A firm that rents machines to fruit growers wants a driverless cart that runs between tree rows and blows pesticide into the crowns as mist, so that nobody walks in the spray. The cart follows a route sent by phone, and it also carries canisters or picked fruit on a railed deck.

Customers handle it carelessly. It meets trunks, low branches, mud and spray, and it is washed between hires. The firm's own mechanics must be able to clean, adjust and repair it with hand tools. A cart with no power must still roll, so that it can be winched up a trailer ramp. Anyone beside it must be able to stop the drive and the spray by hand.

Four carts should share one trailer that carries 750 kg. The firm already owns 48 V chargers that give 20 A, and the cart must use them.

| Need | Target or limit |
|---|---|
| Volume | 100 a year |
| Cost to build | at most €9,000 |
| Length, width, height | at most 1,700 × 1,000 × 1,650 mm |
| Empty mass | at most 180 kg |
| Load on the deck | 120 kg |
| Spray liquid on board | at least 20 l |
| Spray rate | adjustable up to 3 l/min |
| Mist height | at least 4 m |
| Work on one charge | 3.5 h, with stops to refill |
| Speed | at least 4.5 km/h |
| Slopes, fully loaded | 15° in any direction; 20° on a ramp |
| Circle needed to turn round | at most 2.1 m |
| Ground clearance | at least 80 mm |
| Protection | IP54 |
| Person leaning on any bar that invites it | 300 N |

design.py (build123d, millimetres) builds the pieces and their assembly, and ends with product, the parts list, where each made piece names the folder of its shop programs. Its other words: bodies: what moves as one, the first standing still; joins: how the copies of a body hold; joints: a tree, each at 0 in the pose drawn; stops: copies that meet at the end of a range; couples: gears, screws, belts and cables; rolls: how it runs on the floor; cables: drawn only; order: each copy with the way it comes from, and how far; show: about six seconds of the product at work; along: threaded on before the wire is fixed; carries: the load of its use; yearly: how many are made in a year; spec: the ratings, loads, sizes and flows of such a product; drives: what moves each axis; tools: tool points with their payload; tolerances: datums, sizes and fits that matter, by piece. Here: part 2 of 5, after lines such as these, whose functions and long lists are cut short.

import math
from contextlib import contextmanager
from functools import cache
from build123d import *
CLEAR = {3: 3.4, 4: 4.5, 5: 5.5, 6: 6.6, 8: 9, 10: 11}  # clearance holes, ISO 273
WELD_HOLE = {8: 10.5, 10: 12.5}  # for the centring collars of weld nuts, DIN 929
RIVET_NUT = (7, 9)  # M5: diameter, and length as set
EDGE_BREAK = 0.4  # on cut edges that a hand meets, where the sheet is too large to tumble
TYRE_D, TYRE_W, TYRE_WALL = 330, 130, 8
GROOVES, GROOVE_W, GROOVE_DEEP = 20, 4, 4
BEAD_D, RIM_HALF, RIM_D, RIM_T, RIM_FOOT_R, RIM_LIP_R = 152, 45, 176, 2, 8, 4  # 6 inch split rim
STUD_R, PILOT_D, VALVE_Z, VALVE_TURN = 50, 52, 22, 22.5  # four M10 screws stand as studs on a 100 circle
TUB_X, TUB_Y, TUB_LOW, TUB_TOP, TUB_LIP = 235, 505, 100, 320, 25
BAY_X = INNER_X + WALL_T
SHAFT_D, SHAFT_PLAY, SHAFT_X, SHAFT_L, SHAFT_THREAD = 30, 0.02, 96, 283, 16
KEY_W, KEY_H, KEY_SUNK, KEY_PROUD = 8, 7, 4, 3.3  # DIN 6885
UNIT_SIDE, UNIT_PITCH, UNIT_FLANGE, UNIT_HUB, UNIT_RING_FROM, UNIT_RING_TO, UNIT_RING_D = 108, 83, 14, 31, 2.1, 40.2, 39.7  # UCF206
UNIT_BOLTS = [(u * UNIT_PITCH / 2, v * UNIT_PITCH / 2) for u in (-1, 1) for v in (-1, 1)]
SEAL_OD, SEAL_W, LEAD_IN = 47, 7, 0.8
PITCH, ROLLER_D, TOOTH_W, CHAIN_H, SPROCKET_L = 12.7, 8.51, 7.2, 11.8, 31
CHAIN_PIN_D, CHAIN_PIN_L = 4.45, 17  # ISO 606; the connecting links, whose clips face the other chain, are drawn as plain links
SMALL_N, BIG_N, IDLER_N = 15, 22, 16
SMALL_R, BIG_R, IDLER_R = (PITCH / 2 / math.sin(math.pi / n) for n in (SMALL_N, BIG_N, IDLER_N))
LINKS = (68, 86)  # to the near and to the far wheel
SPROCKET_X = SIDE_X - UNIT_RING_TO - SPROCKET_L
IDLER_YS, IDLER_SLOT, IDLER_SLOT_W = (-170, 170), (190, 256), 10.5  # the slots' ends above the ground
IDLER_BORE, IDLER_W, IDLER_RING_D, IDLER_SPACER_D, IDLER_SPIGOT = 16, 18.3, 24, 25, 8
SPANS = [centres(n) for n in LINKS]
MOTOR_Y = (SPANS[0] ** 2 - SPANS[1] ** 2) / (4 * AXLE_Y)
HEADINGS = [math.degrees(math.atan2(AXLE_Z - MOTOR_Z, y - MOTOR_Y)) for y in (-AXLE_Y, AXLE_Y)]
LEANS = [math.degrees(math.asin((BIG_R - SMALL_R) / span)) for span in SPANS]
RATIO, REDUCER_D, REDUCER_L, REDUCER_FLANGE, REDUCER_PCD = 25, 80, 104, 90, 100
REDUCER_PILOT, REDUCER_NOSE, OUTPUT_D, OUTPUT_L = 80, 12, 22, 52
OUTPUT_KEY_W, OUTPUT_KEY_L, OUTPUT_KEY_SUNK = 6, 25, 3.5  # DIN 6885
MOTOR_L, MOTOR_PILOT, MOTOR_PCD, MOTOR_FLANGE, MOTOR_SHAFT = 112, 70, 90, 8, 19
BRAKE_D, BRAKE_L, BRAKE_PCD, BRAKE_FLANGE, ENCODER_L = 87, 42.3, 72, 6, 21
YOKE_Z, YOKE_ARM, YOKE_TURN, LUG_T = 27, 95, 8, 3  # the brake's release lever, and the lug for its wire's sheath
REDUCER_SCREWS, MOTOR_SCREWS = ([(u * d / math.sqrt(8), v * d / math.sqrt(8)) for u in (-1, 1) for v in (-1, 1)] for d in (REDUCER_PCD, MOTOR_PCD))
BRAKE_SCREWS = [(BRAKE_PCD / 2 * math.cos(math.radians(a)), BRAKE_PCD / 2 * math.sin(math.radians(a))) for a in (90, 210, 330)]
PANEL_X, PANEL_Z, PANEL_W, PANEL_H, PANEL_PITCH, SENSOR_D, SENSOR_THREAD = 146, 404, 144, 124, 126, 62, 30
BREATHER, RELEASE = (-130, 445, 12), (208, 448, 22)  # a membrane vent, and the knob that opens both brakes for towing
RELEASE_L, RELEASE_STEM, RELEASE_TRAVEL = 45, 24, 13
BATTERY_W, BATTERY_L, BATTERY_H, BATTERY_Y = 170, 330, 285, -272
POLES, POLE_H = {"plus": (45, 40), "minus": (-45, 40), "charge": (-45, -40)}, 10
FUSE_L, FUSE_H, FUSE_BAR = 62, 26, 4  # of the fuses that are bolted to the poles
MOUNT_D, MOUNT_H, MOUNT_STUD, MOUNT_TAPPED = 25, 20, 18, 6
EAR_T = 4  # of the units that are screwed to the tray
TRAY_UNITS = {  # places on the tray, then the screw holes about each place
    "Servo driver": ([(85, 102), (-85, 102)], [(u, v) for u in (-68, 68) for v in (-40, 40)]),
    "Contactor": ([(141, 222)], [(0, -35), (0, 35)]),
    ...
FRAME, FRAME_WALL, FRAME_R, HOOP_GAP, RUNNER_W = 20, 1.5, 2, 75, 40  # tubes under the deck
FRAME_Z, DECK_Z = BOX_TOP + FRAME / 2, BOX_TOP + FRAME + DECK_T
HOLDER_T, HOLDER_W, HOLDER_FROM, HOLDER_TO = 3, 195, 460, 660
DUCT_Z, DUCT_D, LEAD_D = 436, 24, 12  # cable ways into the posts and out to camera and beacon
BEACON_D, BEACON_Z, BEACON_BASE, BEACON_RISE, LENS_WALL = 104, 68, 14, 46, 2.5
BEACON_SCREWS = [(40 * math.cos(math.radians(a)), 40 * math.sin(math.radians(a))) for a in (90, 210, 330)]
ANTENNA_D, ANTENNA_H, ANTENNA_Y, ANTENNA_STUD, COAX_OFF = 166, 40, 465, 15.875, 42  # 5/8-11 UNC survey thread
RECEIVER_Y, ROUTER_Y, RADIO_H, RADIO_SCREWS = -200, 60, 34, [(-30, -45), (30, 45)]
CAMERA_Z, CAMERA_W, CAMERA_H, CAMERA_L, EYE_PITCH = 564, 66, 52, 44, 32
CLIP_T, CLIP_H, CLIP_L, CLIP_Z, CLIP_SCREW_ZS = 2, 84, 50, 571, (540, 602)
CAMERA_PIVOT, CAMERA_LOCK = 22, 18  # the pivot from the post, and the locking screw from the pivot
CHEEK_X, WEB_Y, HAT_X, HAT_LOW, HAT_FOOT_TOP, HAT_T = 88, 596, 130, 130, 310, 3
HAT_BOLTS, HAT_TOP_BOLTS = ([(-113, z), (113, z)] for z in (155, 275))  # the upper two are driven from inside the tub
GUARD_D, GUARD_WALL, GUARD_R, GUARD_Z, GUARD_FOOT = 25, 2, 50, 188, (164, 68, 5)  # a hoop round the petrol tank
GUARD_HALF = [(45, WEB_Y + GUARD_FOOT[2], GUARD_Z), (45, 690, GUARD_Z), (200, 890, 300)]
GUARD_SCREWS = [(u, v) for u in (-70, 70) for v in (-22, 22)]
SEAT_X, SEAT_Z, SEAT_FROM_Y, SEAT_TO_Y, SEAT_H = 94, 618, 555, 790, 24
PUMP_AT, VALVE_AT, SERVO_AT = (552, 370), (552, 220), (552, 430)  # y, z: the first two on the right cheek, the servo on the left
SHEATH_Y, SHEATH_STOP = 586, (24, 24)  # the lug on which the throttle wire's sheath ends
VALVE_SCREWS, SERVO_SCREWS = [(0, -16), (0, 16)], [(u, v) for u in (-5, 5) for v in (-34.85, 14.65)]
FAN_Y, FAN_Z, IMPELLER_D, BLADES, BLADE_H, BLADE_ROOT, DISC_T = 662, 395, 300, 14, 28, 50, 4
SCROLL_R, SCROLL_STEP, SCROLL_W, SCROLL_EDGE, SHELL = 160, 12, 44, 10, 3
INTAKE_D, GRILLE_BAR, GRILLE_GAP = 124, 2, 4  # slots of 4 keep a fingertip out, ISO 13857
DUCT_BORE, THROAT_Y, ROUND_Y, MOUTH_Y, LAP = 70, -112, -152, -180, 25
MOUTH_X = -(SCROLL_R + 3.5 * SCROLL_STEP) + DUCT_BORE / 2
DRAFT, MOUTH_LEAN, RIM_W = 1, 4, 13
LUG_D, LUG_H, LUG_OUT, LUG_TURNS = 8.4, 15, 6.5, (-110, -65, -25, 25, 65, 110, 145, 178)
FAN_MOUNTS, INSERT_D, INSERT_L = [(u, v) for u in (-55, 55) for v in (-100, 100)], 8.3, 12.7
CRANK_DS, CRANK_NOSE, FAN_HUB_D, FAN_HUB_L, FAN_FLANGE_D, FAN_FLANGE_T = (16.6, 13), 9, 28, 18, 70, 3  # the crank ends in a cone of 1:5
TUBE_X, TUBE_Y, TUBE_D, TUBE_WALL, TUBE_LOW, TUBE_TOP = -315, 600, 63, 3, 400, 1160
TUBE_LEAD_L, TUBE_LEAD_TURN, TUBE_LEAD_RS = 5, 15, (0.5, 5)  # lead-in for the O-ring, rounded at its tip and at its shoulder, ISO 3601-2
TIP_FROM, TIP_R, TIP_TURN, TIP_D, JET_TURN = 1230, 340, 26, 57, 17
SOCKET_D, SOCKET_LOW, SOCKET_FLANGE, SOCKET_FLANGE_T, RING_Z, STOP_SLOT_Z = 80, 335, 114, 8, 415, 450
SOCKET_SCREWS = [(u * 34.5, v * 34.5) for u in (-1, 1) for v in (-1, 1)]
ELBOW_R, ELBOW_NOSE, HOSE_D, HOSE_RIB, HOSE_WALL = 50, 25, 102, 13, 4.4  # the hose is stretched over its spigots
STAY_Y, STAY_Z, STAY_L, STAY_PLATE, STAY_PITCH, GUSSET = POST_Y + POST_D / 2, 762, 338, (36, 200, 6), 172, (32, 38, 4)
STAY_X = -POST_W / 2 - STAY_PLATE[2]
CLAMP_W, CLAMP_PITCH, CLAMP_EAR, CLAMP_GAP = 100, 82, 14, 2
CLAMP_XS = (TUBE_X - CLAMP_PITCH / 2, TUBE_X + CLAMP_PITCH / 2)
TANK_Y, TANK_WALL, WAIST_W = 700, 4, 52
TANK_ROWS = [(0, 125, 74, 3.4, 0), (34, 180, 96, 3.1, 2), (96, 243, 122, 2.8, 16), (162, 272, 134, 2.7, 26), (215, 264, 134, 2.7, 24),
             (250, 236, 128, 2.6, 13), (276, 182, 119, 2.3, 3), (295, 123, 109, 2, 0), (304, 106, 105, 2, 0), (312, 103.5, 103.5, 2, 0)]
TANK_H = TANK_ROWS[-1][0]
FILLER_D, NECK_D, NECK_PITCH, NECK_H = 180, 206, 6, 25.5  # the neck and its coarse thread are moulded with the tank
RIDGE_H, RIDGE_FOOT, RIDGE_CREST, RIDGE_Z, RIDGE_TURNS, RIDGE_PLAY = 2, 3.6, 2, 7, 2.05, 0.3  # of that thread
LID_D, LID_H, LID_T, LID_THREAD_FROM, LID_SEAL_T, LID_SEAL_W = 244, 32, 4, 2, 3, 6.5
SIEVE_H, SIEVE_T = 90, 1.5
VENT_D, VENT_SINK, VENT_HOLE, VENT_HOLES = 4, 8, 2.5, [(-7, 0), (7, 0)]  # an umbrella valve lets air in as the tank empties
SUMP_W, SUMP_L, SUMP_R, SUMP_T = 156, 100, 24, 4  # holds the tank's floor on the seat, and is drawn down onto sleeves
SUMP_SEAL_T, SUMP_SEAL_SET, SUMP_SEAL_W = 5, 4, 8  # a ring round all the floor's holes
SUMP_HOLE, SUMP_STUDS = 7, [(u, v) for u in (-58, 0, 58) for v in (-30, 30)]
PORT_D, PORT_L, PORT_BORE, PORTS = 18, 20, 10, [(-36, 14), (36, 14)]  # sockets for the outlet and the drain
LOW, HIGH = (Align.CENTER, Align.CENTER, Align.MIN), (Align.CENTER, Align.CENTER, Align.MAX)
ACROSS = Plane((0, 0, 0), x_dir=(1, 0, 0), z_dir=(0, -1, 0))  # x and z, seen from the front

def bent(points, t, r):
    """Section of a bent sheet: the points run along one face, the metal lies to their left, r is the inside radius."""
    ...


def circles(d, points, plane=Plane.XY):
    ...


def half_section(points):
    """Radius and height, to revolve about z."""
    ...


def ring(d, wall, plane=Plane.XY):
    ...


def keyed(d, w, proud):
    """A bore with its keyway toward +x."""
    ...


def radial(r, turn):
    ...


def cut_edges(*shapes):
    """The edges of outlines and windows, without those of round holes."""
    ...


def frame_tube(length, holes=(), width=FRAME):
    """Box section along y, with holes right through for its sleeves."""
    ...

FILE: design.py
def make_camera_bracket():
    """Its back lies on y = 0, its cheeks reach toward -y; z = 0 is the camera's axis."""
    side = CAMERA_W / 2 + CLIP_T
    with BuildLine() as swing:  # of the locking screw: 20 degrees each way
        CenterArc((-CAMERA_PIVOT, 0), CAMERA_LOCK, 160, 40)
    with BuildPart() as bracket:
        section = bent([(side, -CLIP_L), (side, 0), (-side, 0), (-side, -CLIP_L)], CLIP_T, CLIP_T)
        extrude(Plane.XY.offset(CLIP_Z - CAMERA_Z) * section, CLIP_H / 2, both=True)
        with BuildSketch(Plane.YZ):  # the cheeks slope down to the camera
            top = CLIP_Z - CAMERA_Z + CLIP_H / 2
            Polygon((-14, top), (-CLIP_L, top), (-CLIP_L, CAMERA_H / 2), align=None)
            with Locations((-CAMERA_PIVOT, 0)):
                Circle(CLEAR[4] / 2)
            SlotArc(swing.edge(), CLEAR[4])
        extrude(amount=side, both=True, mode=Mode.SUBTRACT)
        with BuildSketch(ACROSS):
            Circle(LEAD_D / 2)
            with Locations(*[(0, z - CAMERA_Z) for z in CLIP_SCREW_ZS]):
                SlotOverall(28, CLEAR[5])
        extrude(amount=CLIP_T, mode=Mode.SUBTRACT)
    return bracket.part


# Sprayer: bracket, stay and clamp

def make_sprayer_bracket(blank=False):
    top, near = SEAT_Z - HAT_T, TUB_Y + 3 * HAT_T
    inner = CHEEK_X - HAT_T
    outline = [(-HAT_X, TUB_Y), (-inner, TUB_Y), (-inner, WEB_Y - HAT_T), (inner, WEB_Y - HAT_T), (inner, TUB_Y), (HAT_X, TUB_Y)]
    with BuildPart() as bracket:
        extrude(Plane.XY.offset(HAT_LOW) * bent(outline, HAT_T, HAT_T), top - HAT_LOW, dir=(0, 0, 1))
        with BuildSketch(Plane.YZ):  # the feet end at the tub's top, and the cheeks lean back above the deck
            Polygon((TUB_Y, HAT_FOOT_TOP), (near, HAT_FOOT_TOP), (near, DECK_Z), (SEAT_FROM_Y + 5, top), (TUB_Y, top), align=None)
        extrude(amount=HAT_X, both=True, mode=Mode.SUBTRACT)
        if not blank:  # the cheeks' free edges, the feet's sides and the lower end; the top is welded under the seat
            long = bracket.edges().filter_by(lambda edge: edge.length > HAT_T + 1)
            cheeks = long.filter_by(lambda edge: HAT_FOOT_TOP + 1 < edge.center().Z < top - 1 and edge.center().Y < SEAT_FROM_Y)
            feet = long.filter_by(lambda edge: abs(edge.center().X) > HAT_X - 1).group_by(Axis.Y)[-1]
            chamfer(cheeks + feet + long.group_by(Axis.Z)[0], EDGE_BREAK)
        extrude(circles(CLEAR[8] + 1, HAT_BOLTS, ACROSS), -WEB_Y, mode=Mode.SUBTRACT)
        extrude(circles(WELD_HOLE[8], HAT_TOP_BOLTS + [(u, GUARD_Z + v) for u, v in GUARD_SCREWS], ACROSS), -WEB_Y, mode=Mode.SUBTRACT)
        with BuildSketch(ACROSS):
            with Locations((0, FAN_Z)):
                RectangleRounded(INTAKE_D + 8, 156, 30)  # air to the fan
                with Locations(*FAN_MOUNTS):
                    Circle(CLEAR[6] / 2 + 0.2)
                with Locations((0, 143)):
                    RectangleRounded(INTAKE_D + 8, 50, 12)
                with Locations((0, -142)):
                    RectangleRounded(100, 40, 12)
        extrude(amount=-WEB_Y, mode=Mode.SUBTRACT)
        if not blank:
            chamfer(cut_edges(*[window for face in bracket.faces() for window in face.inner_wires()]), EDGE_BREAK)
        with BuildSketch(Plane.YZ):
            with Locations(SERVO_AT):
                with Locations((0, -10.1)):
                    Rectangle(20.6, 41)
                with Locations(*SERVO_SCREWS):
                    Circle(CLEAR[4] / 2)
        extrude(amount=CHEEK_X, mode=Mode.SUBTRACT)
        extrude(circles(CLEAR[5], [(y + u, z + v) for y, z in (PUMP_AT, VALVE_AT) for u, v in VALVE_SCREWS], Plane.YZ), -CHEEK_X, mode=Mode.SUBTRACT)
    return bracket.part


GUARD_PATH = [*GUARD_HALF, *[(-x, y, z) for x, y, z in GUARD_HALF[::-1]]]


def make_rear_guard():
    with BuildPart() as guard:
        with BuildLine() as path:
            FilletPolyline(*GUARD_PATH, radius=GUARD_R)
        sweep(ring(GUARD_D, GUARD_WALL, Plane(GUARD_PATH[0], z_dir=(0, 1, 0))), path.line)
    return guard.part


def make_guard_foot():
    with BuildPart() as foot:
        with BuildSketch():
            RectangleRounded(*GUARD_FOOT[:2], 8)
            with Locations(*GUARD_SCREWS):
                Circle(CLEAR[8] / 2 + 0.25, mode=Mode.SUBTRACT)
            with GridLocations(2 * GUARD_HALF[0][0], 0, 2, 1):
                Circle(4, mode=Mode.SUBTRACT)  # vents the tube
        extrude(amount=GUARD_FOOT[2])
    return foot.part


def make_sheath_stop():
    """Its edge x = 0 is welded to the cheek; the hole lies in line with the servo's horn."""
    with BuildPart() as lug:
        with BuildSketch() as outline:
            Rectangle(*SHEATH_STOP, align=(Align.MIN, Align.CENTER))
            fillet(outline.vertices().group_by(Axis.X)[-1], 8)
            with Locations((HORN_Z, 0)):
                Circle(1.5, mode=Mode.SUBTRACT)
        extrude(amount=HAT_T)
    return lug.part


def make_tank_seat():
    """Its origin is the middle of the tank's floor."""
    with BuildPart() as seat:
        section = bent([(SEAT_X, -SEAT_H), (SEAT_X, 0), (-SEAT_X, 0), (-SEAT_X, -SEAT_H)], HAT_T, HAT_T)
        extrude(ACROSS.offset(TANK_Y - SEAT_FROM_Y) * section, SEAT_TO_Y - SEAT_FROM_Y, dir=(0, 1, 0))
        extrude(circles(SUMP_HOLE, SUMP_STUDS), -HAT_T, mode=Mode.SUBTRACT)
        extrude(circles(PORT_D + 4, PORTS), -HAT_T, mode=Mode.SUBTRACT)
    return seat.part


STAY_MID = STAY_X - STAY_L / 2
STAY_HOLES = [STAY_MID - x for x in CLAMP_XS]


def make_stay():
    return frame_tube(STAY_L, STAY_HOLES)


def make_stay_plate():
    with BuildPart() as plate:
        with BuildSketch():
            RectangleRounded(*STAY_PLATE[:2], 6)
            with GridLocations(0, STAY_PITCH, 1, 2):
                Circle(CLEAR[6] / 2 + 0.2, mode=Mode.SUBTRACT)
            Circle(3, mode=Mode.SUBTRACT)  # vents the stay
        extrude(amount=STAY_PLATE[2])
    return plate.part


def make_stay_gusset():
    reach, height, t = GUSSET
    with BuildPart() as gusset:
        with BuildSketch():
            Polygon((0, 0), (reach, 0), (reach, 3), (3, height), (0, height), align=None)
        extrude(amount=t / 2, both=True)
    return gusset.part


def make_clamp_block():
    """Reaches from the stay to the air tube, whose axis is its origin."""
    reach = TUBE_Y - STAY_Y - FRAME / 2
    with BuildPart() as block:
        with BuildSketch() as outline:
            with Locations((0, -CLAMP_GAP / 2)):
                Rectangle(CLAMP_W, reach - CLAMP_GAP / 2, align=(Align.CENTER, Align.MAX))
            fillet(outline.vertices(), 3)
            Circle(TUBE_D / 2, mode=Mode.SUBTRACT)
            with Locations((0, -(reach + TUBE_D / 2) / 2)):
                RectangleRounded(TUBE_D - 3, reach - TUBE_D / 2 - 14, 5, mode=Mode.SUBTRACT)
        extrude(amount=FRAME / 2, both=True)
        with Locations((0, -reach, 0)):  # two lips straddle the stay
            Box(CLAMP_W - 6, 12, FRAME + 6)
            Box(CLAMP_W, 6, FRAME + 0.4, align=(Align.CENTER, Align.MAX, Align.CENTER), mode=Mode.SUBTRACT)
        extrude(circles(CLEAR[6], [(-CLAMP_PITCH / 2, 0), (CLAMP_PITCH / 2, 0)], ACROSS), reach, mode=Mode.SUBTRACT)
    return block.part


def make_clamp_cap():
    with BuildPart() as cap:
        with BuildSketch() as outline:
            Circle(TUBE_D / 2 + 5)
            RectangleRounded(CLAMP_W, 2 * CLAMP_EAR + CLAMP_GAP, 3)
            Circle(TUBE_D / 2, mode=Mode.SUBTRACT)
            with Locations((0, CLAMP_GAP / 2)):
                Rectangle(CLAMP_W, CLAMP_W, align=(Align.CENTER, Align.MAX), mode=Mode.SUBTRACT)
        extrude(amount=FRAME / 2, both=True)
        extrude(circles(CLEAR[6], [(-CLAMP_PITCH / 2, 0), (CLAMP_PITCH / 2, 0)], ACROSS), -CLAMP_W, mode=Mode.SUBTRACT)
    return cap.part


# Bought: the blower's fan. x to the right, y up, z toward the intake; seen from there it turns counter-clockwise

SCROLL_CENTRES = [Vector(u, v) * SCROLL_STEP / 2 for u, v in ((1, -1), (1, 1), (-1, 1), (-1, -1))]


def scroll_point(turn, out):
    """A point of the four-centre spiral, from -180 to 180 degrees."""
    k = min(int((turn + 180) // 90), 3)
    return SCROLL_CENTRES[k] + radial(SCROLL_R + k * SCROLL_STEP + out, turn)


DUCT_OD = DUCT_BORE + 2 * SHELL
CUFF_R = DUCT_OD / 2 + 4
BEAD = [(DUCT_OD / 2, 6), (DUCT_OD / 2 + 2, 10), (DUCT_OD / 2 + 2, 13), (DUCT_OD / 2, 17)]  # on the elbow, and shut in between the halves
LUGS = [tuple(scroll_point(turn, SHELL + LUG_OUT))[:2] for turn in LUG_TURNS] + [(MOUTH_X + s * (BEAD[1][0] + SHELL + LUG_OUT), y) for s, y in ((-1, THROAT_Y + 20), (-1, MOUTH_Y + 12), (1, MOUTH_Y + 12))]


def scroll_outline(out, end):
    """The spiral and its outlet, which runs down to end."""
    near, far = MOUTH_X + DUCT_BORE / 2 + out, MOUTH_X - DUCT_BORE / 2 - out
    start = -math.degrees(math.acos((near - SCROLL_CENTRES[0].X) / (SCROLL_R + out)))
    with BuildSketch() as outline:
        with BuildLine():
            for k, centre in enumerate(SCROLL_CENTRES):
                first = start if k == 0 else 90 * k - 180
                CenterArc(centre, SCROLL_R + k * SCROLL_STEP + out, first, 90 * k - 90 - first)
            Polyline(scroll_point(180, out), (far, end), (near, end), scroll_point(start, out))
        make_face()
        fillet(outline.vertices().sort_by_distance(scroll_point(start, out))[0], max(2 * SHELL - out, SHELL))  # the tongue
    return outline.sketch


@cache
def scroll(out):
    """The air space in one half of the scroll, grown all round by out."""
    with BuildPart() as body:
        extrude(scroll_outline(out, THROAT_Y - 2), SCROLL_W / 2 + out, taper=DRAFT)
        fillet([e for e in body.edges().group_by(Axis.Z)[-1] if e.center().Y > THROAT_Y or e.center().X > MOUTH_X + DUCT_BORE], SCROLL_EDGE + out)
        with Locations((MOUTH_X, THROAT_Y, 0)):
            Box(DUCT_BORE + 2 * out + 2, 10, 2 * DUCT_OD, align=(Align.CENTER, Align.MAX, Align.CENTER), mode=Mode.SUBTRACT)
        for y, height, edge in ((THROAT_Y, SCROLL_W / 2, SCROLL_EDGE), (ROUND_Y, DUCT_BORE / 2, DUCT_BORE / 2 - 1)):
            with BuildSketch(ACROSS.offset(-y)) as section:
                with Locations((MOUTH_X, 0)):
                    Trapezoid(DUCT_BORE + 2 * out, height + out, 90 - DRAFT, align=(Align.CENTER, Align.MIN))
                fillet(section.vertices().group_by(Axis.Y)[-1], edge + out)
        loft()
        shoulder = [(DUCT_OD / 2, LAP - 2), (DUCT_BORE / 2 - 2, LAP + 6)]
        with BuildSketch(Plane.XY):  # the socket for the elbow
            with Locations((MOUTH_X, MOUTH_Y)):
                Polygon((0, 0), (DUCT_OD / 2 + out, 0), *[(r + out, y) for r, y in BEAD], *[(r + out, y + out / 3) for r, y in shoulder], (0, LAP + 6 + out / 3), align=None)
        revolve(axis=Axis((MOUTH_X, 0, 0), (0, -1, 0)), revolution_arc=180)
        split(bisect_by=Plane((0, MOUTH_Y + 0.5, 0), z_dir=Vector(0, 1, 0).rotate(Axis.X, -MOUTH_LEAN)))
    return body.part


def scroll_half():
    """A shell with its rim, above the joint."""
    with BuildPart() as half:
        add(scroll(SHELL))
        with BuildSketch():
            add(scroll_outline(SHELL + RIM_W, THROAT_Y))
            with Locations((MOUTH_X, MOUTH_Y + 2)):
                RectangleRounded(2 * (BEAD[1][0] + SHELL + RIM_W), 110, 6, align=(Align.CENTER, Align.MIN))
        extrude(amount=SHELL)
    return half.part


def make_scroll_front():
    face, boss = SCROLL_W / 2, FAN_Y - WEB_Y - MOUNT_H
    with BuildPart() as front:
        add(scroll_half())
        extrude(circles(2 * INSERT_D, FAN_MOUNTS, Plane.XY.offset(face - 6)), boss - face + 6, taper=DRAFT)
        with BuildSketch(Plane.XY.offset(face - 6)):  # gussets, on which the rubber mounts sit
            with Locations(*FAN_MOUNTS):
                Rectangle(MOUNT_D - 1, 2.2, rotation=45)
                Rectangle(MOUNT_D - 1, 2.2, rotation=-45)
        extrude(amount=boss - face + 6, taper=DRAFT / 2)
        add(scroll(0), mode=Mode.SUBTRACT)
        with BuildSketch(Plane.XY.offset(face)):  # the intake, guarded by rings and spokes
            Circle(INTAKE_D / 2)
            for r in range(INTAKE_D // 2 - GRILLE_GAP, GRILLE_BAR, -GRILLE_GAP - GRILLE_BAR):
                add(ring(2 * r, GRILLE_BAR), mode=Mode.SUBTRACT)
            with PolarLocations(0, 4, angular_range=180):
                Rectangle(INTAKE_D + 2, 3, mode=Mode.SUBTRACT)
        extrude(amount=SHELL, mode=Mode.SUBTRACT)
        r, foot = INTAKE_D / 2 + 2, face + SHELL
        revolve(half_section([(r, foot), (r + 2.2, foot), (r + 2, foot + 7), (r + 0.2, foot + 7)]), Axis.Z)
        extrude(circles(INSERT_D, FAN_MOUNTS, Plane.XY.offset(boss)), -MOUNT_STUD - 1, mode=Mode.SUBTRACT)
        extrude(circles(8, LUGS, Plane.XY.offset(SHELL)), 3, taper=15)  # the heads of the housing's screws
    return front.part


def make_scroll_rear():
    face = -SCROLL_W / 2
    with BuildPart() as rear:
        add(scroll_half().mirror(Plane.XY))
        extrude(circles(LUG_D, LUGS), -LUG_H, taper=DRAFT)
        with BuildSketch(Plane.XY.offset(face - SHELL)):  # ribs round the engine's flange
            with PolarLocations(104, 12, start_angle=15):
                Rectangle(84, 2.2)
        extrude(amount=-12, taper=DRAFT)
        add(scroll(0).mirror(Plane.XY), mode=Mode.SUBTRACT)
        extrude(circles(40.4, [(0, 0)]), face - SHELL, mode=Mode.SUBTRACT)  # the engine's pilot
    return rear.part


def make_impeller():
    """It comes balanced on its steel hub."""
    tip = IMPELLER_D / 2
    with BuildPart() as impeller:
        extrude(circles(IMPELLER_D, [(0, 0)]), DISC_T, taper=DRAFT)
        extrude(circles(FAN_HUB_D, [(0, 0)]), DISC_T, mode=Mode.SUBTRACT)
        with BuildSketch(mode=Mode.PRIVATE) as blade:  # leans into the air at its root and leaves it radially
            SlotArc(ThreePointArc(radial(BLADE_ROOT, 24), radial(100, 3), radial(tip - 2.5, 0), mode=Mode.PRIVATE), SHELL)
        with BuildSketch(Plane.XY.offset(DISC_T)):
            with PolarLocations(0, BLADES):
                add(blade.sketch)
        extrude(amount=BLADE_H, taper=0.6)
        revolve(half_section([(0, DISC_T + 18), (BLADE_ROOT - 4, DISC_T + 18), (INTAKE_D / 2 + 4, DISC_T + BLADE_H + 1), (0, DISC_T + BLADE_H + 1)]), Axis.Z, mode=Mode.SUBTRACT)
    return impeller.part


FAN_FLANGE_Z = 2 + DISC_T


def make_impeller_hub():
    r, rim, top = FAN_HUB_D / 2, FAN_FLANGE_D / 2, FAN_FLANGE_Z + FAN_FLANGE_T
    with BuildPart() as hub:
        revolve(half_section([(CRANK_DS[0] / 2, 0), (r, 0), (r, FAN_FLANGE_Z), (rim, FAN_FLANGE_Z), (rim, top), (r, top), (r, FAN_HUB_L), (CRANK_DS[1] / 2, FAN_HUB_L)]), Axis.Z)
    return hub.part


def make_fan_nut():
    with BuildPart() as nut:
        extrude(ring(22, 6), 2)
        extrude(hexagon(FLATS[10], 10), 10)
    return nut.part


def make_elbow():
    """Its origin is the middle of the fan's mouth; it turns from -z toward +x."""
    with BuildPart() as elbow:
        revolve(ring(DUCT_OD, SHELL), Axis((ELBOW_R, 0, 0), (0, -1, 0)), 90)
        extrude(ring(DUCT_OD, SHELL, Plane((ELBOW_R, 0, -ELBOW_R), z_dir=(1, 0, 0))), ELBOW_NOSE)
        revolve(half_section([(DUCT_BORE / 2, 0), (DUCT_OD / 2, 0), *BEAD, (DUCT_OD / 2, LAP - 2.5), (DUCT_BORE / 2, LAP - 2.5)]), Axis.Z)
    return elbow.part


# Air tube

SOCKET_H, SOCKET_SEAT, SOCKET_R = DECK_Z - HOLDER_T - SOCKET_LOW, TUBE_LOW - SOCKET_LOW, TUBE_D / 2 + 0.3
GLAND_R, GLAND = TUBE_D / 2 + 2.4, (RING_Z - SOCKET_LOW - 2.1, RING_Z - SOCKET_LOW + 2.1)  # for a 3 mm O-ring, ISO 3601
SLOT_W, SLOT_Y = 10, -4.3  # the stop screw's head runs half round in this slot
SOCKET_OUTSIDE = [(DUCT_OD / 2 - 1, 0), (DUCT_OD / 2, 2), (DUCT_OD / 2, LAP), (SOCKET_D / 2, LAP), (SOCKET_D / 2, SOCKET_H - SOCKET_FLANGE_T), (SOCKET_FLANGE / 2, SOCKET_H - SOCKET_FLANGE_T), (SOCKET_FLANGE / 2, SOCKET_H)]
SOCKET_BORE = [(SOCKET_R + 1, SOCKET_H), (SOCKET_R, SOCKET_H - 2), (SOCKET_R, SOCKET_SEAT), (TUBE_D / 2 - TUBE_WALL, SOCKET_SEAT)]
SOCKET_FUNNEL = [(DUCT_BORE / 2, 0), (TUBE_D / 2 - TUBE_WALL, SOCKET_SEAT - 5)]


def make_tube_socket():
    with BuildPart() as socket:
        revolve(half_section([*SOCKET_OUTSIDE, *SOCKET_BORE, *SOCKET_FUNNEL[::-1]]), Axis.Z)
        extrude(circles(2 * GLAND_R, [(0, 0)], Plane.XY.offset(GLAND[0])), GLAND[1] - GLAND[0], mode=Mode.SUBTRACT)
        extrude(circles(CLEAR[5], SOCKET_SCREWS), SOCKET_H, mode=Mode.SUBTRACT)
        with Locations((0, SLOT_Y, STOP_SLOT_Z - SOCKET_LOW)):
            Box(SOCKET_FLANGE, SOCKET_D, SLOT_W, align=(Align.CENTER, Align.MIN, Align.CENTER), mode=Mode.SUBTRACT)
    return socket.part


def tube_outside():
    """Radius and height, from the bore at the tube's foot over the lead-in to its top."""
    r, drop = TUBE_D / 2, TUBE_LEAD_L * math.tan(math.radians(TUBE_LEAD_TURN))
    return [(r - TUBE_WALL, 0), (r - drop, 0), (r, TUBE_LEAD_L), (r, TUBE_TOP - TUBE_LOW)]


def make_air_tube():
    outside = tube_outside()
    with BuildPart() as tube:
        with BuildSketch(Plane.XZ):
            with BuildLine():
                FilletPolyline(*outside, radius=TUBE_LEAD_RS)
                Polyline(outside[-1], (outside[0][0], outside[-1][1]), outside[0])
            make_face()
        revolve(axis=Axis.Z)
        extrude(circles(RIVET_NUT[0], [(0, STOP_SLOT_Z - TUBE_LOW)], ACROSS), -TUBE_D, mode=Mode.SUBTRACT)
    return tube.part


NOZZLE_CUFF, JET_BOSS, JET_THREAD, JET_DEEP = TUBE_D / 2 + 3, TUBE_D / 2 + 14, 8, 16
PINCH_W, PINCH_AT = 12, (NOZZLE_CUFF + 5.5, 8 - LAP)  # the cuff's clamp, on its far side


def along_tip(turn):
    """The plane across the nozzle's bend; the origin is the top of the air tube."""
    return Pos(-TIP_R, 0, TIP_FROM - TUBE_TOP) * Rot(0, -turn, 0) * Pos(TIP_R, 0, 0)


def make_nozzle():
    steps = [(along_tip(TIP_TURN * k / 6), TUBE_D + (TIP_D - TUBE_D) * (k / 6) ** 2) for k in range(7)]
    jet = Plane(along_tip(JET_TURN) * Rot(-90, 0, 0))
    with BuildPart() as nozzle:
        loft([circles(d, [(0, 0)], Plane(place)) for place, d in steps])
        extrude(circles(20, [(0, 0)], jet), JET_BOSS)
        loft([circles(d - 2 * TUBE_WALL, [(0, 0)], Plane(place)) for place, d in steps], mode=Mode.SUBTRACT)
        revolve(half_section([(TUBE_D / 2 + 1, -LAP), (NOZZLE_CUFF, -LAP), (NOZZLE_CUFF, 4), (TUBE_D / 2, 14), (TUBE_D / 2, TIP_FROM - TUBE_TOP), (TUBE_D / 2 - TUBE_WALL, TIP_FROM - TUBE_TOP),
                              (TUBE_D / 2 - TUBE_WALL, 0), (TUBE_D / 2 + 0.15, 0), (TUBE_D / 2 + 0.15, 1 - LAP)]), Axis.Z)
        extrude(circles(JET_THREAD - 1.2, [(0, 0)], jet), JET_BOSS, mode=Mode.SUBTRACT)
        with BuildSketch(Plane.YZ):
            with Locations(PINCH_AT):
                RectangleRounded(14, 14, 2)
                Circle(CLEAR[5] / 2, mode=Mode.SUBTRACT)
        extrude(amount=PINCH_W / 2, both=True)
        with Locations((0, PINCH_AT[0], -3)):
            Box(2, 20, LAP, align=HIGH, mode=Mode.SUBTRACT)
    return nozzle.part


# Tank

def tank_row(t):
    """The tank's row at t, which counts the listed rows, on a smooth curve through them."""
    k = min(max(int(t), 0), len(TANK_ROWS) - 2)
    rates = [[b - a for a, b in zip(p, q)] for p, q in zip(TANK_ROWS, TANK_ROWS[1:])]
    slopes = [rates[0], *([2 * p * q / (p + q) if p * q > 0 else 0 for p, q in zip(a, b)] for a, b in zip(rates, rates[1:])), rates[-1]]
    t -= k
    return [(1 + 2 * t) * (1 - t) ** 2 * a + t * (1 - t) ** 2 * p + t * t * (3 - 2 * t) * b + t * t * (t - 1) * q for a, b, p, q in zip(TANK_ROWS[k], TANK_ROWS[k + 1], slopes[k], slopes[k + 1])]


def tank_point(t, turn):
    z, wide, deep, full, waist = tank_row(t)
    c, s = math.cos(turn), math.sin(turn)
    r = (abs(c) ** full + abs(s) ** full) ** (-1 / full)
    x = wide * r * c
    return Vector(x, deep * r * s + (s < 0) * s * s * waist * math.exp(-(x / WAIST_W) ** 2), z)


@cache
def tank_body(wall):
    """The tank's outside, or the room that lies wall inside it."""
    last, sections = len(TANK_ROWS) - 1, []
    for i in range(2 * last + 1):
        points = []
        for j in range(48):
            t, turn = i / 2, 2 * math.pi * j / 48
            out = (tank_point(t, turn + 0.01) - tank_point(t, turn - 0.01)).cross(tank_point(t + 0.02, turn) - tank_point(t - 0.02, turn)).normalized()
            if t in (0, last):  # the end sections stay flat
                out = Vector(out.X, out.Y) / (1 - out.Z ** 2)
            points.append(tank_point(t, turn) - out * wall)
        sections.append(Wire([Edge.make_spline(points, periodic=True, parameters=list(range(49)))]))
    return Solid.make_loft(sections)


def ridge(r, way, z):
    """A right-hand thread that stands on radius r, outward (1) or inward (-1), and starts at height z."""
    half = [(r - way * 0.5, RIDGE_FOOT / 2 + 0.2), (r + way * RIDGE_H, RIDGE_CREST / 2)]
    with BuildPart() as coil:
        with BuildLine() as path:
            Helix(NECK_PITCH, NECK_PITCH * RIDGE_TURNS, NECK_D / 2, center=(0, 0, z))
        sweep(half_section([(u, z + v) for u, v in half] + [(u, z - v) for u, v in half[::-1]]), path.line, is_frenet=True)
    return Rot(0, 0, -9) * coil.part  # its ends face away from the mould's parting


def tank_outside():
    r = NECK_D / 2
    with BuildPart() as body:
        add(tank_body(0))
        revolve(half_section([(0, TANK_H), (r, TANK_H), (r, TANK_H + NECK_H - 1.5), (r - 1.5, TANK_H + NECK_H), (0, TANK_H + NECK_H)]), Axis.Z)
        add(ridge(r, 1, TANK_H + RIDGE_Z))
    return body.part


def make_tank():
    with BuildPart() as room:
        add(tank_body(TANK_WALL))
        with Locations((0, 0, TANK_H / 2)):
            Box(600, 300, TANK_H - 2 * TANK_WALL, mode=Mode.INTERSECT)
        r, foot = NECK_D / 2 - TANK_WALL, TANK_H - TANK_WALL
        revolve(half_section([(0, foot), (r + 1, foot), (r, TANK_H + 1), (r, foot + NECK_H), (0, foot + NECK_H)]), Axis.Z)
    with BuildPart() as tank:
        add(tank_outside())
        add(room.part, mode=Mode.SUBTRACT)
        extrude(circles(FILLER_D, [(0, 0)], Plane.XY.offset(TANK_H + NECK_H)), -TANK_WALL, mode=Mode.SUBTRACT)
        extrude(circles(SUMP_HOLE, SUMP_STUDS), TANK_WALL, mode=Mode.SUBTRACT)
        extrude(circles(PORT_D + 2, PORTS), TANK_WALL, mode=Mode.SUBTRACT)
    return tank.part


SUMP_Z = TANK_WALL + SUMP_SEAL_SET


def make_sump_plate():
    with BuildPart() as plate:
        with BuildSketch():
            RectangleRounded(SUMP_W, SUMP_L, SUMP_R)
        extrude(amount=SUMP_T)
        extrude(circles(PORT_BORE, PORTS), SUMP_T, mode=Mode.SUBTRACT)
    return plate.part


def make_sump_gasket():
    with BuildPart() as gasket:
        with BuildSketch():
            RectangleRounded(SUMP_W, SUMP_L, SUMP_R)
            RectangleRounded(SUMP_W - 2 * SUMP_SEAL_W, SUMP_L - 2 * SUMP_SEAL_W, SUMP_R - SUMP_SEAL_W, mode=Mode.SUBTRACT)
        extrude(amount=SUMP_SEAL_T)
    return gasket.part


# Bought: the tank's lid and sieve

LID_DEEP = LID_H - LID_T


def make_tank_lid():
    r, neck = LID_D / 2, NECK_D / 2 + RIDGE_H + RIDGE_PLAY
    outside = [(r - 4, 0), (r - 3, 1), (r - 3, LID_H - 15), (r, LID_H - 12), (r, LID_H - 3), (r - 3, LID_H), (0, LID_H)]
    inside = [(0, LID_DEEP), (neck, LID_DEEP), (neck, LID_THREAD_FROM), (neck + LID_T, LID_THREAD_FROM), (neck + LID_T, LID_DEEP), (r - 6, LID_DEEP), (r - 6, 0)]
    with BuildPart() as lid:
        revolve(half_section(outside + inside), Axis.Z)
        add(ridge(neck, -1, RIDGE_Z - 2.7))  # it bears on the underside of the neck's thread
        with Locations((0, 0, LID_H)):
            CounterSinkHole(VENT_D / 2, VENT_SINK / 2, counter_sink_angle=90)
        extrude(circles(VENT_HOLE, VENT_HOLES), LID_H, mode=Mode.SUBTRACT)
    return lid.part


def make_lid_gasket():
    with BuildPart() as gasket:
        extrude(ring(NECK_D, LID_SEAL_W), LID_SEAL_T)
    return gasket.part


def make_filler_sieve():
    """It hangs by its rim, which lies on z = 0. The mesh in its windows is left out"""
    r, rim, foot = FILLER_D / 2 - 1, NECK_D / 2 - LID_SEAL_W - 1.5, FILLER_D / 2 - 12
    with BuildPart() as sieve:
        revolve(half_section([(0, -SIEVE_H), (foot, -SIEVE_H), (r, 0), (rim, 0), (rim, SIEVE_T), (r - SIEVE_T, SIEVE_T), (foot - SIEVE_T, SIEVE_T - SIEVE_H), (0, SIEVE_T - SIEVE_H)]), Axis.Z)
        with Locations((0, 0, SIEVE_T - SIEVE_H)):
            with PolarLocations(r, 8):
                Box(44, 46, SIEVE_H - 20, align=LOW, mode=Mode.SUBTRACT)
    return sieve.part


# Bought: wheels and drive

def tyre_section(less):
    """The tyre's outline, less so much all round, down to the beads."""
    crown, half, bead = TYRE_D / 2 - less, TYRE_W / 2 - less, RIM_HALF - less
    with BuildSketch(Plane.XZ) as section:
        with BuildLine():
            ThreePointArc((crown - 9, 16 - half), (crown, 0), (crown - 9, half - 16))
            for s in (-1, 1):
                ThreePointArc((crown - 9, s * (half - 16)), (crown - 21, s * (half - 4.5)), (126, s * half))
                ThreePointArc((126, s * half), (105, s * (half - 6)), (RIM_D / 2 + 1, s * bead))
                Polyline((RIM_D / 2 + 1, s * bead), (BEAD_D / 2 + 4, s * bead), (BEAD_D / 2 - 0.3 - less, s * (bead - 5)), (BEAD_D / 2 - 0.3 - less, 0))
        make_face()
    return section.sketch


def groove(line):
    """A groove along a line of (across the tread, round it), about the tyre's +x side."""
    floor = [(TYRE_D / 2 - GROOVE_DEEP - drop, w) for drop, w in ((0.5, 14), (9, 44), (21, 57), (31, 62))]
    with BuildPart() as cut:
        with BuildSketch(Plane.YZ.offset(TYRE_D / 2 + 1)):
            with BuildLine():
                Polyline(*[(u, w) for w, u in line], *[(u + GROOVE_W, w) for w, u in line[::-1]], close=True)
            make_face()
        extrude(amount=30, both=True)
        extrude(half_section([(0, -62), *[(r, -w) for r, w in floor[::-1]], *floor, (0, 62)]), 40, both=True, mode=Mode.SUBTRACT)
    return cut.part

def make_tyre():
    wave = [(-66, -13), (-47, -10), (-34, -8), (-22, -1), (-10, 9), (2, 13), (15, 10), (26, 1), (38, -6), (51, -10), (66, -13)]
    sipe = [(34, -4), (46, -9), (66, -13)]  # the short grooves between the waves, on the shoulders
    waves, sipes = ([groove([(hand * w, u) for w, u in line]) for hand in (1, -1)] for line in (wave, sipe))
    with BuildPart() as tyre:
        revolve(tyre_section(0), Axis.Z)
        revolve(tyre_section(TYRE_WALL), Axis.Z, mode=Mode.SUBTRACT)
        add([Rot(0, 0, (k + 0.5 * short) * 360 / GROOVES) * cut for k in range(GROOVES) for short, cut in ((0, waves[k % 2]), (1, sipes[0]), (1, sipes[1]))], mode=Mode.SUBTRACT)
    return tyre.part


def make_inner_tube():
    middle, tall, wide = 116, 78, 102
    with BuildPart() as tube:
        with BuildSketch(Plane.XZ):
            with Locations((middle, 0)):
                RectangleRounded(tall, wide, 38)
        revolve(axis=Axis.Z)
        extrude(circles(8, [(0, VALVE_Z)], Plane.YZ.rotated((0, 0, VALVE_TURN)).offset(58)), 30)  # valve
        with BuildSketch(Plane.XZ):
            with Locations((middle, 0)):
                RectangleRounded(tall - 4, wide - 4, 36)
        revolve(axis=Axis.Z, mode=Mode.SUBTRACT)
    return tube.part


def make_bearing_housing():
    with BuildPart() as housing:
        with BuildSketch():
            RectangleRounded(UNIT_SIDE, UNIT_SIDE, (UNIT_SIDE - UNIT_PITCH) / 2)
        extrude(amount=UNIT_FLANGE)
        with Locations((0, 0, UNIT_FLANGE)):
            Cone(39.5, 37, UNIT_HUB - UNIT_FLANGE, align=LOW)
        extrude(circles(7, [(0, 23.5)], ACROSS), 46)  # grease nipple
        revolve(half_section([(0, 0), (45, 0), (45, 5), (31, 5), (31, 8.5), (UNIT_RING_D / 2 + 0.05, 8.5), (UNIT_RING_D / 2 + 0.05, 27.5), (30, 27.5), (30, UNIT_HUB), (0, UNIT_HUB)]), Axis.Z, mode=Mode.SUBTRACT)
        extrude(circles(12, UNIT_BOLTS), UNIT_FLANGE, mode=Mode.SUBTRACT)
    return housing.part


GRUB_Z, GRUB_TURNS = UNIT_RING_TO - 5, (-60, 60)


def make_bearing_ring():
    with BuildPart() as inner:
        extrude(ring(UNIT_RING_D, (UNIT_RING_D - SHAFT_D) / 2, Plane.XY.offset(UNIT_RING_FROM)), UNIT_RING_TO - UNIT_RING_FROM)
        for turn in GRUB_TURNS:  # M6 grub screws, clear of the keyway
            extrude(circles(6, [(0, GRUB_Z)], Plane.YZ.rotated((0, 0, turn))), UNIT_RING_D, mode=Mode.SUBTRACT)
    return inner.part


def make_shaft_seal():
    r, out = SHAFT_D / 2, SEAL_OD / 2 + 0.15  # its rubber coat is oversize
    with BuildPart() as seal:
        revolve(half_section([(out - 0.6, 0), (out, 0.7), (out, SEAL_W - 0.7), (out - 0.6, SEAL_W), (out - 2.3, SEAL_W), (out - 2.3, 2), (r + 2.1, 2), (r + 2.5, 6.2), (r + 1.6, 6.6), (r, 5), (r + 1.4, 1.4), (r, 0.7), (r, 0.3), (r + 1.5, 0)]), Axis.Z)
    return seal.part


def toothed_ring(teeth):
    """One row of teeth for 08B chain, centred on z = 0, with a gap toward +x."""
    p, seat = PITCH / 2 / math.sin(math.pi / teeth), 0.51 * ROLLER_D
    tip = p + 2.8
    with BuildSketch() as gap:
        with BuildLine():
            arc = CenterArc((p, 0), seat, 113, 134)
            Polyline(arc @ 0, (tip + 1, 7.2), (tip + 1, -7.2), arc @ 1)
        make_face()
    with BuildPart() as row:
        revolve(half_section([(0, -TOOTH_W / 2), (p - 3, -TOOTH_W / 2), (tip, -2), (tip, 2), (p - 3, TOOTH_W / 2), (0, TOOTH_W / 2)]), Axis.Z)
        with BuildSketch():
            with PolarLocations(0, teeth):
                add(gap.sketch)
        extrude(amount=TOOTH_W, both=True, mode=Mode.SUBTRACT)
    return row.part


BIG_BOSS, SMALL_BOSS, SET_Z = 60, 45, (SPROCKET_L - TOOTH_W) / 2


def make_wheel_sprocket():
    with BuildPart() as sprocket:
        add(toothed_ring(BIG_N))
        Cylinder(BIG_BOSS / 2, SPROCKET_L - TOOTH_W / 2, align=LOW)
        extrude(keyed(SHAFT_D, KEY_W, KEY_PROUD), SPROCKET_L, both=True, mode=Mode.SUBTRACT)
        extrude(circles(6, [(0, SET_Z)], Plane.YZ), BIG_BOSS, mode=Mode.SUBTRACT)
    return sprocket.part


def make_drive_sprocket():
    row = toothed_ring(SMALL_N)
    with BuildPart() as sprocket:
        with Locations((0, 0, 0), (0, 0, SPROCKET_L - TOOTH_W)):
            add(row)
        Cylinder(SMALL_BOSS / 2, SPROCKET_L - TOOTH_W, align=LOW)
        extrude(keyed(OUTPUT_D, 6, 2.8), SPROCKET_L, both=True, mode=Mode.SUBTRACT)
        extrude(circles(6, [(0, SET_Z)], Plane.YZ), SMALL_BOSS, mode=Mode.SUBTRACT)
    return sprocket.part


def make_idler_sprocket():
    with BuildPart() as sprocket:
        add(toothed_ring(IDLER_N))
        Cylinder(20, 12)  # its bearing's outer ring and seals
        Hole(IDLER_RING_D / 2 + 0.05)
    return sprocket.part


def make_idler_ring():
    with BuildPart() as inner:
        extrude(ring(IDLER_RING_D, (IDLER_RING_D - IDLER_BORE) / 2), IDLER_W / 2, both=True)
    return inner.part


def chain_pins(k):
    """The pins of chain k about the drive sprocket, and the turn at which the wheel sprocket takes them."""
    top = HEADINGS[k] + 90 + LEANS[k]  # where the chain leaves the drive sprocket
    low, wheel = top + 180 - 2 * LEANS[k], radial(SPANS[k], HEADINGS[k])
    run, wrap = SPANS[k] * math.cos(math.radians(LEANS[k])) / PITCH, BIG_N * (0.5 + LEANS[k] / 180)
    first, pins = top * SMALL_N / 360 % 1, []
    for s in (first + n for n in range(LINKS[k])):
        if s < run:
            pins.append(radial(SMALL_R, top) + radial(s * PITCH, top - 90))
        elif s < run + wrap:
            pins.append(wheel + radial(BIG_R, top - (s - run) * 360 / BIG_N))
        elif s < 2 * run + wrap:
            pins.append(wheel + radial(BIG_R, low) + radial((s - run - wrap) * PITCH, low - 90))
        else:
            pins.append(radial(SMALL_R, low - (s - 2 * run - wrap) * 360 / SMALL_N))
    return pins, (top - (first - run) * 360 / BIG_N) % (360 / BIG_N)


def idler_place(k):
    """The idler's place about the drive sprocket, where it meshes with the upper run of new chain k."""
    slope, u = (HEADINGS[k] + (LEANS[k] if k else -LEANS[k]) + 90) % 180 - 90, IDLER_YS[k] - MOTOR_Y
    along = radial(1, slope)
    centre = Vector(u, (u * along.Y + SMALL_R + IDLER_R) / along.X)
    pin = min(chain_pins(k)[0], key=lambda p: (p - centre).length)
    turn = math.asin((pin - centre).dot(along) / IDLER_R)
    return Location(centre - Vector(0, IDLER_R * (1 - math.cos(turn))), slope - 90 + math.degrees(turn))


def chain(k):
    pins = chain_pins(k)[0]
    links = [Location((p + q) / 2, math.degrees(math.atan2(q.Y - p.Y, q.X - p.X))) for p, q in zip(pins, pins[1:] + pins[:1])]
    with BuildPart() as loop:
        for places, start, thick, high in ((links[::2], 3.9, 1.8, CHAIN_H), (links[1::2], 5.7, 1.6, CHAIN_H - 0.9)):  # inner and outer plates
            for side in (-1, 1):
                with BuildSketch(Plane.XY.offset(side * start)):
                    with Locations(*places):
                        SlotCenterToCenter(PITCH, high)
                extrude(amount=side * thick)
        extrude(circles(ROLLER_D - 0.2, pins, Plane.XY.offset(-3.9)), 7.8)
        extrude(circles(CHAIN_PIN_D, pins, Plane.XY.offset(-CHAIN_PIN_L / 2)), CHAIN_PIN_L)
    return loop.part


def make_short_chain():
    return chain(0)


def make_long_chain():
    return chain(1)


def make_key(length, wide=KEY_W, high=KEY_H):
    with BuildPart() as key:
        with BuildSketch():
            SlotOverall(length, wide)
        extrude(amount=high)
    return key.part


def make_reducer_case():
    """Its mounting face lies on z = 0, the output points along +z."""
    with BuildPart() as case:
        Cylinder(REDUCER_D / 2, REDUCER_L - 36, align=HIGH)
        with BuildSketch():
            RectangleRounded(REDUCER_FLANGE, REDUCER_FLANGE, 8)
        extrude(amount=-14)
        Cylinder(REDUCER_PILOT / 2 - 0.015, REDUCER_NOSE, align=LOW)
        with BuildSketch(Plane.XY.offset(-REDUCER_L)):
            RectangleRounded(REDUCER_D, REDUCER_D, 6)
        extrude(amount=36)
        revolve(half_section([(0, REDUCER_NOSE), (17.55, REDUCER_NOSE), (17.55, -30), (28.1, -30), (28.1, -44), (6.05, -44), (6.05, -64), (17.5, -64), (17.5, 3.5 - REDUCER_L), (MOTOR_PILOT / 2, 3.5 - REDUCER_L), (MOTOR_PILOT / 2, -REDUCER_L), (0, -REDUCER_L)]), Axis.Z, mode=Mode.SUBTRACT)
        extrude(circles(6, REDUCER_SCREWS), -14, mode=Mode.SUBTRACT)
        extrude(circles(6, MOTOR_SCREWS, Plane.XY.offset(-REDUCER_L)), 16, mode=Mode.SUBTRACT)
    return case.part


SHOULDER_Z = SPROCKET_X - BAY_X  # the sprocket's support ring stops against it
OUTPUT_KEY_Z = SHOULDER_Z + SPROCKET_L / 2


def make_reducer_output():
    with BuildPart() as output:
        revolve(half_section([(0, -38), (28, -38), (28, -30.1), (17.5, -30.1), (17.5, SHOULDER_Z), (OUTPUT_D / 2 - 0.01, SHOULDER_Z),
                              (OUTPUT_D / 2 - 0.01, OUTPUT_L - 1), (OUTPUT_D / 2 - 1, OUTPUT_L), (0, OUTPUT_L)]), Axis.Z)
        with BuildSketch(Plane.YZ.offset(OUTPUT_D / 2 - OUTPUT_KEY_SUNK)):  # the seat of its key
            with Locations((0, OUTPUT_KEY_Z)):
                SlotOverall(OUTPUT_KEY_L, OUTPUT_KEY_W, rotation=90)
        extrude(amount=OUTPUT_KEY_SUNK, mode=Mode.SUBTRACT)
    return output.part


def make_reducer_input():
    with BuildPart() as hub:
        revolve(half_section([(0, -38.1), (10, -38.1), (10, -43.9), (6, -43.9), (6, -64.1), (17, -64.1), (17, 6 - REDUCER_L), (0, 6 - REDUCER_L)]), Axis.Z)
        extrude(Plane.XY.offset(-REDUCER_L) * keyed(MOTOR_SHAFT, 6, 2.8), 36, mode=Mode.SUBTRACT)
    return hub.part


def make_motor_stator():
    """Its flange face lies on z = 0, the shaft points along +z."""
    with BuildPart() as stator:
        with BuildSketch():
            RectangleRounded(REDUCER_D, REDUCER_D, 6)
        extrude(amount=-MOTOR_L)
        with BuildSketch(Plane.XY.offset(-MOTOR_FLANGE)):  # the corners are relieved for the screws
            with GridLocations(REDUCER_D, REDUCER_D, 2, 2):
                RectangleRounded(29, 29, 6.5)
        extrude(amount=-MOTOR_L, mode=Mode.SUBTRACT)
        with Locations((0, 0, -MOTOR_L)):
            Cylinder(REDUCER_D / 2 - 1, 12, align=LOW)
        Cylinder(MOTOR_PILOT / 2 - 0.015, 3, align=LOW)
        with Locations((0, REDUCER_D / 2, -40), (0, REDUCER_D / 2, -80)):  # plugs for the phases and the Hall sensors
            Box(24, 20, 24)
        revolve(half_section([(0, 3), (10.05, 3), (10.05, -18), (23.5, -18), (23.5, 16 - MOTOR_L), (7.55, 16 - MOTOR_L), (7.55, -MOTOR_L), (0, -MOTOR_L)]), Axis.Z, mode=Mode.SUBTRACT)
        extrude(circles(CLEAR[6], MOTOR_SCREWS), -MOTOR_FLANGE, mode=Mode.SUBTRACT)
        extrude(circles(4, BRAKE_SCREWS, Plane.XY.offset(-MOTOR_L)), 11.5, mode=Mode.SUBTRACT)
    return stator.part


def make_motor_rotor():
    tail = -MOTOR_L - BRAKE_L - ENCODER_L + 4
    with BuildPart() as rotor:
        revolve(half_section([(0, 35), (MOTOR_SHAFT / 2 - 1, 35), (MOTOR_SHAFT / 2, 34), (MOTOR_SHAFT / 2, 4), (10, 4), (10, -18.1), (23, -18.1), (23, 16.1 - MOTOR_L), (7.5, 16.1 - MOTOR_L),
                              (7.5, -MOTOR_L), (7, -MOTOR_L), (7, -MOTOR_L - BRAKE_FLANGE - 24), (4, -MOTOR_L - BRAKE_FLANGE - 24), (4, tail), (0, tail)]), Axis.Z)
        with Locations((0, 0, 20)):  # keys for the reducer and the brake
            Box(MOTOR_SHAFT / 2 + 2.5, 6, 22, align=(Align.MIN, Align.CENTER, Align.CENTER))
        with Locations((0, 0, -MOTOR_L - BRAKE_FLANGE - 9)):
            Box(9, 5, 14, align=(Align.MIN, Align.CENTER, Align.CENTER))
    return rotor.part


def make_brake_body():
    """Steel friction flange, sleeves, armature plate and coil body; it bolts to the motor at z = 0."""
    r, plate = BRAKE_D / 2, BRAKE_FLANGE + 6.05
    with BuildPart() as body:
        extrude(ring(BRAKE_D, r - 12.5), BRAKE_FLANGE)
        extrude(circles(8, BRAKE_SCREWS), plate + 1)
        revolve(half_section([(12.5, plate), (r - 0.5, plate), (r - 0.5, plate + 5.15), (r, plate + 5.15), (r, BRAKE_L - 1), (r - 1, BRAKE_L), (12.5, BRAKE_L)]), Axis.Z)
        with BuildSketch():  # the lug on which the release wire's sheath ends
            with Locations((0, (r + YOKE_ARM) / 2)):
                SlotCenterToCenter(YOKE_ARM - r, 18, rotation=90)
            with Locations((0, YOKE_ARM)):
                Circle(1.5, mode=Mode.SUBTRACT)
        extrude(amount=LUG_T)
        extrude(circles(4.3, BRAKE_SCREWS), BRAKE_L, mode=Mode.SUBTRACT)
        for side in (-1, 1):
            extrude(circles(6.1, [(0, YOKE_Z)], Plane.YZ.offset(side * (r - 4))), side * 5, mode=Mode.SUBTRACT)
    return body.part


def make_brake_lever():
    """A yoke over the coil body: tilted toward the motor, it lifts the armature. The brake's springs bring it back."""
    r = BRAKE_D / 2
    with BuildPart() as lever:
        with BuildSketch(Plane.XY.offset(YOKE_Z)):
            add(ring(BRAKE_D + 10, 3))
            with Locations((0, -6)):
                Rectangle(2 * BRAKE_D, BRAKE_D, align=(Align.CENTER, Align.MAX), mode=Mode.SUBTRACT)
        extrude(amount=6, both=True)
        with BuildSketch(Plane.XY.offset(YOKE_Z)):
            with Locations((0, r + 3)):
                RectangleRounded(14, YOKE_ARM - r + 4, 2, align=(Align.CENTER, Align.MIN))
        extrude(amount=2.5, both=True)
        for side in (-1, 1):
            extrude(circles(6, [(0, YOKE_Z)], Plane.YZ.offset(side * (r - 3.9))), side * 7)
    return lever.part


def make_brake_disc():
    with BuildPart() as disc:
        with Locations((0, 0, BRAKE_FLANGE)):
            Cylinder(31, 6, align=LOW)
            Cylinder(12, 18, align=LOW)
        extrude(keyed(14, 5, 2.3), BRAKE_L, mode=Mode.SUBTRACT)
    return disc.part


def make_release_body():
    r = RELEASE[2] / 2
    with BuildPart() as body:
        revolve(half_section([(5.05, -RELEASE_L), (r - 1.5, -RELEASE_L), (r - 1.5, -22), (r, -22), (r, 0), (r + 4, 0), (r + 4, 4), (9, 6), (9, 14), (5.05, 14)]), Axis.Z)
    return body.part


def make_release_knob():
    """Pulled and twisted, it stays out; its twist is not drawn"""
    with BuildPart() as knob:
        revolve(half_section([(0, -RELEASE_STEM), (5, -RELEASE_STEM), (5, 14), (8, 14), (8, 26), (15, 30), (15, 36), (12, 39), (0, 39)]), Axis.Z)
    return knob.part


def make_encoder_case():
    with BuildPart() as case:
        revolve(half_section([(7.1, 0), (41, 0), (41, 4), (26, 4), (26, ENCODER_L - 2), (24, ENCODER_L), (0, ENCODER_L), (0, ENCODER_L - 3), (20.5, ENCODER_L - 3), (20.5, 7), (7.1, 7)]), Axis.Z)
        extrude(circles(CLEAR[4], BRAKE_SCREWS), 4, mode=Mode.SUBTRACT)
    return case.part


def make_encoder_disc():
    with BuildPart() as disc:
        revolve(half_section([(4, 1), (7, 1), (7, 10), (20, 10), (20, 11), (7, 11), (7, 15), (4, 15)]), Axis.Z)
    return disc.part


# Bought: electrics

def make_battery():
    with BuildPart() as pack:
        Box(BATTERY_W, BATTERY_L, BATTERY_H, align=LOW)
        fillet(pack.edges(), 4)
        extrude(circles(22, POLES.values(), Plane.XY.offset(BATTERY_H)), POLE_H)
        extrude(circles(8, [POLES["plus"], POLES["charge"]], Plane.XY.offset(BATTERY_H + POLE_H)), -16, mode=Mode.SUBTRACT)  # M8
    return pack.part


def make_pole_fuse():
    """Its bar is bolted to the pole at the origin; the lead leaves its cover toward +x."""
    with BuildPart() as fuse:
        with BuildSketch():
            with Locations((FUSE_L / 4, 0)):
                SlotCenterToCenter(FUSE_L / 2, 22)
            Circle(4.2, mode=Mode.SUBTRACT)
        extrude(amount=FUSE_BAR)
        with BuildSketch():
            with Locations((FUSE_L, 0)):
                RectangleRounded(FUSE_L - 18, 28, 4, align=(Align.MAX, Align.CENTER))
        extrude(amount=FUSE_H)
    return fuse.part


FUSE_HOLDER = ((84, 24), (56, 22, 18), 0, [], [(-18, 0), (18, 0)])
CONVERTER = ((96, 74), (68, 72, 26), 7, [(0, -28, 26), (0, 28, 26)], [])
TERMINAL_H, UNIT_SHAPES = 8, {  # foot, case, number of slots between the fins, plugs (x, y, width) and terminal studs
    "Servo driver": ((150, 100), (120, 96, 36), 11, [(-30, -38, 40), (30, -38, 40), (-30, 38, 40)], [(20, 38), (44, 38)]),
    "Contactor": ((56, 84), (54, 54, 46), 0, [(0, -19, 18)], [(-14, 8), (14, 8)]),
    "Driver fuse": FUSE_HOLDER,
    "Branch fuse": FUSE_HOLDER,
    "Converter 24 V": CONVERTER,
    "Converter 12 V": CONVERTER,
    "Safety relay": ((48, 114), (45, 84, 50), 0, [(0, -33, 38), (0, 33, 38)], []),
    "Computer": ((130, 100), (100, 96, 38), 9, [(-25, -39, 30), (25, -39, 30), (-25, 39, 30), (25, 39, 30)], []),
    "Return bar": ((124, 26), (94, 24, 14), 0, [], [(x, 0) for x in (-36, -12, 12, 36)]),
}


def make_tray_unit(name):
    """A cased unit on a foot with screw holes; its plugs and terminals are on top."""
    foot, case, fins, plugs, studs = UNIT_SHAPES[name]
    top = EAR_T + case[2]
    with BuildPart() as unit:
        with BuildSketch():
            RectangleRounded(*foot, 4)
        extrude(amount=EAR_T)
        with BuildSketch(Plane.XY.offset(EAR_T)):
            RectangleRounded(*case[:2], 3)
        extrude(amount=case[2])
        if fins:
            with Locations((0, 0, top)):
                with GridLocations(case[0] / (fins + 1), 0, fins, 1):
                    Box(3, case[1] - 44, 12, mode=Mode.SUBTRACT)
        for x, y, w in plugs:
            with Locations((x, y, top)):
                Box(w, 12, TERMINAL_H, align=LOW)
        if studs:
            extrude(circles(12, studs, Plane.XY.offset(top)), TERMINAL_H)
        extrude(circles(CLEAR[4], TRAY_UNITS[name][1]), EAR_T, mode=Mode.SUBTRACT)
    return unit.part


def make_radio_unit(height):
    """A cased receiver or router, screwed from below, with its sockets at both ends."""
    with BuildPart() as unit:
        Box(84, 120, height, align=LOW)
        fillet(unit.edges().filter_by(Axis.Y), 3)
        extrude(circles(12, [(x, height / 2) for x in (-22, 0, 22)], ACROSS), 68, both=True)
        extrude(circles(4, RADIO_SCREWS), 9, mode=Mode.SUBTRACT)
    return unit.part


def make_antenna():
    with BuildPart() as antenna:
        with BuildSketch(Plane.XZ):
            with BuildLine():
                Polyline((0, ANTENNA_H), (0, 0), (ANTENNA_D / 2 - 10, 0), (ANTENNA_D / 2, 9), (ANTENNA_D / 2, 14), (ANTENNA_D / 2 - 5, 15))
                TangentArc((0, ANTENNA_H), (ANTENNA_D / 2 - 5, 15), tangent=(1, 0))
            make_face()
        revolve(axis=Axis.Z)
        extrude(circles(14, [(0, COAX_OFF)]), -14)  # TNC socket
        extrude(circles(ANTENNA_STUD, [(0, 0)]), 22, mode=Mode.SUBTRACT)
    return antenna.part


def make_beacon_base():
    with BuildPart() as base:
        Cylinder(BEACON_D / 2 + 3, BEACON_BASE, align=LOW)
        chamfer(base.edges().group_by(Axis.Z)[-1], 2)
        with Locations((0, 0, BEACON_BASE)):
            Cylinder(20, 14, align=LOW)  # the ring of LEDs
            Cylinder(BEACON_D / 2 - LENS_WALL - 0.2, 4, align=LOW)  # locates the lens
        extrude(circles(4, BEACON_SCREWS), 12, mode=Mode.SUBTRACT)
        extrude(circles(LEAD_D + 4, [(0, 0)]), 6, mode=Mode.SUBTRACT)  # its lead enters here
    return base.part


def make_beacon_lens():
    with BuildPart() as lens:
        for less, mode in ((0, Mode.ADD), (LENS_WALL, Mode.SUBTRACT)):
            r, top = BEACON_D / 2 - less, BEACON_RISE - less
            with BuildSketch(Plane.XZ):
                with BuildLine():
                    FilletPolyline((r, BEACON_BASE), (r - 1, top - 13), (r - 17, top), (0, top), radius=12 - less)
                    Polyline((0, top), (0, BEACON_BASE), (r, BEACON_BASE))
                make_face()
            revolve(axis=Axis.Z, mode=mode)
    return lens.part


CAMERA_BACK, CAMERA_PINS = 10, [(-CAMERA_PIVOT, 0), (-CAMERA_PIVOT - CAMERA_LOCK, 0)]
CAMERA_FRONT = CAMERA_BACK + CAMERA_L
EYES = [(-EYE_PITCH / 2, 0), (EYE_PITCH / 2, 0)]


def make_camera_case():
    """In the bracket's coordinates."""
    with BuildPart() as case:
        with BuildSketch(ACROSS.offset(CAMERA_BACK)):
            RectangleRounded(CAMERA_W, CAMERA_H, 5)
        extrude(amount=CAMERA_L)
        for side in (-1, 1):
            extrude(circles(4, CAMERA_PINS, Plane.YZ.offset(side * CAMERA_W / 2)), -side * 9, mode=Mode.SUBTRACT)
        extrude(circles(10, EYES, ACROSS.offset(CAMERA_FRONT)), 3)  # lens barrels
    return case.part


def make_camera_face():
    with BuildPart() as face:
        with BuildSketch(ACROSS.offset(CAMERA_FRONT)):
            RectangleRounded(CAMERA_W - 4, CAMERA_H - 12, 3)
            with Locations(*EYES):
                Circle(5.1, mode=Mode.SUBTRACT)
        extrude(amount=4)
    return face.part


def make_range_sensor():
    r = SENSOR_D / 2
    with BuildPart() as sensor:
        revolve(half_section([(0, -34), (SENSOR_THREAD / 2, -34), (SENSOR_THREAD / 2, 0), (r, 0), (r, 6), (r - 3, 9), (r - 9, 9), (r - 13, 3), (14, 3), (12, 6), (0, 6)]), Axis.Z)
    return sensor.part
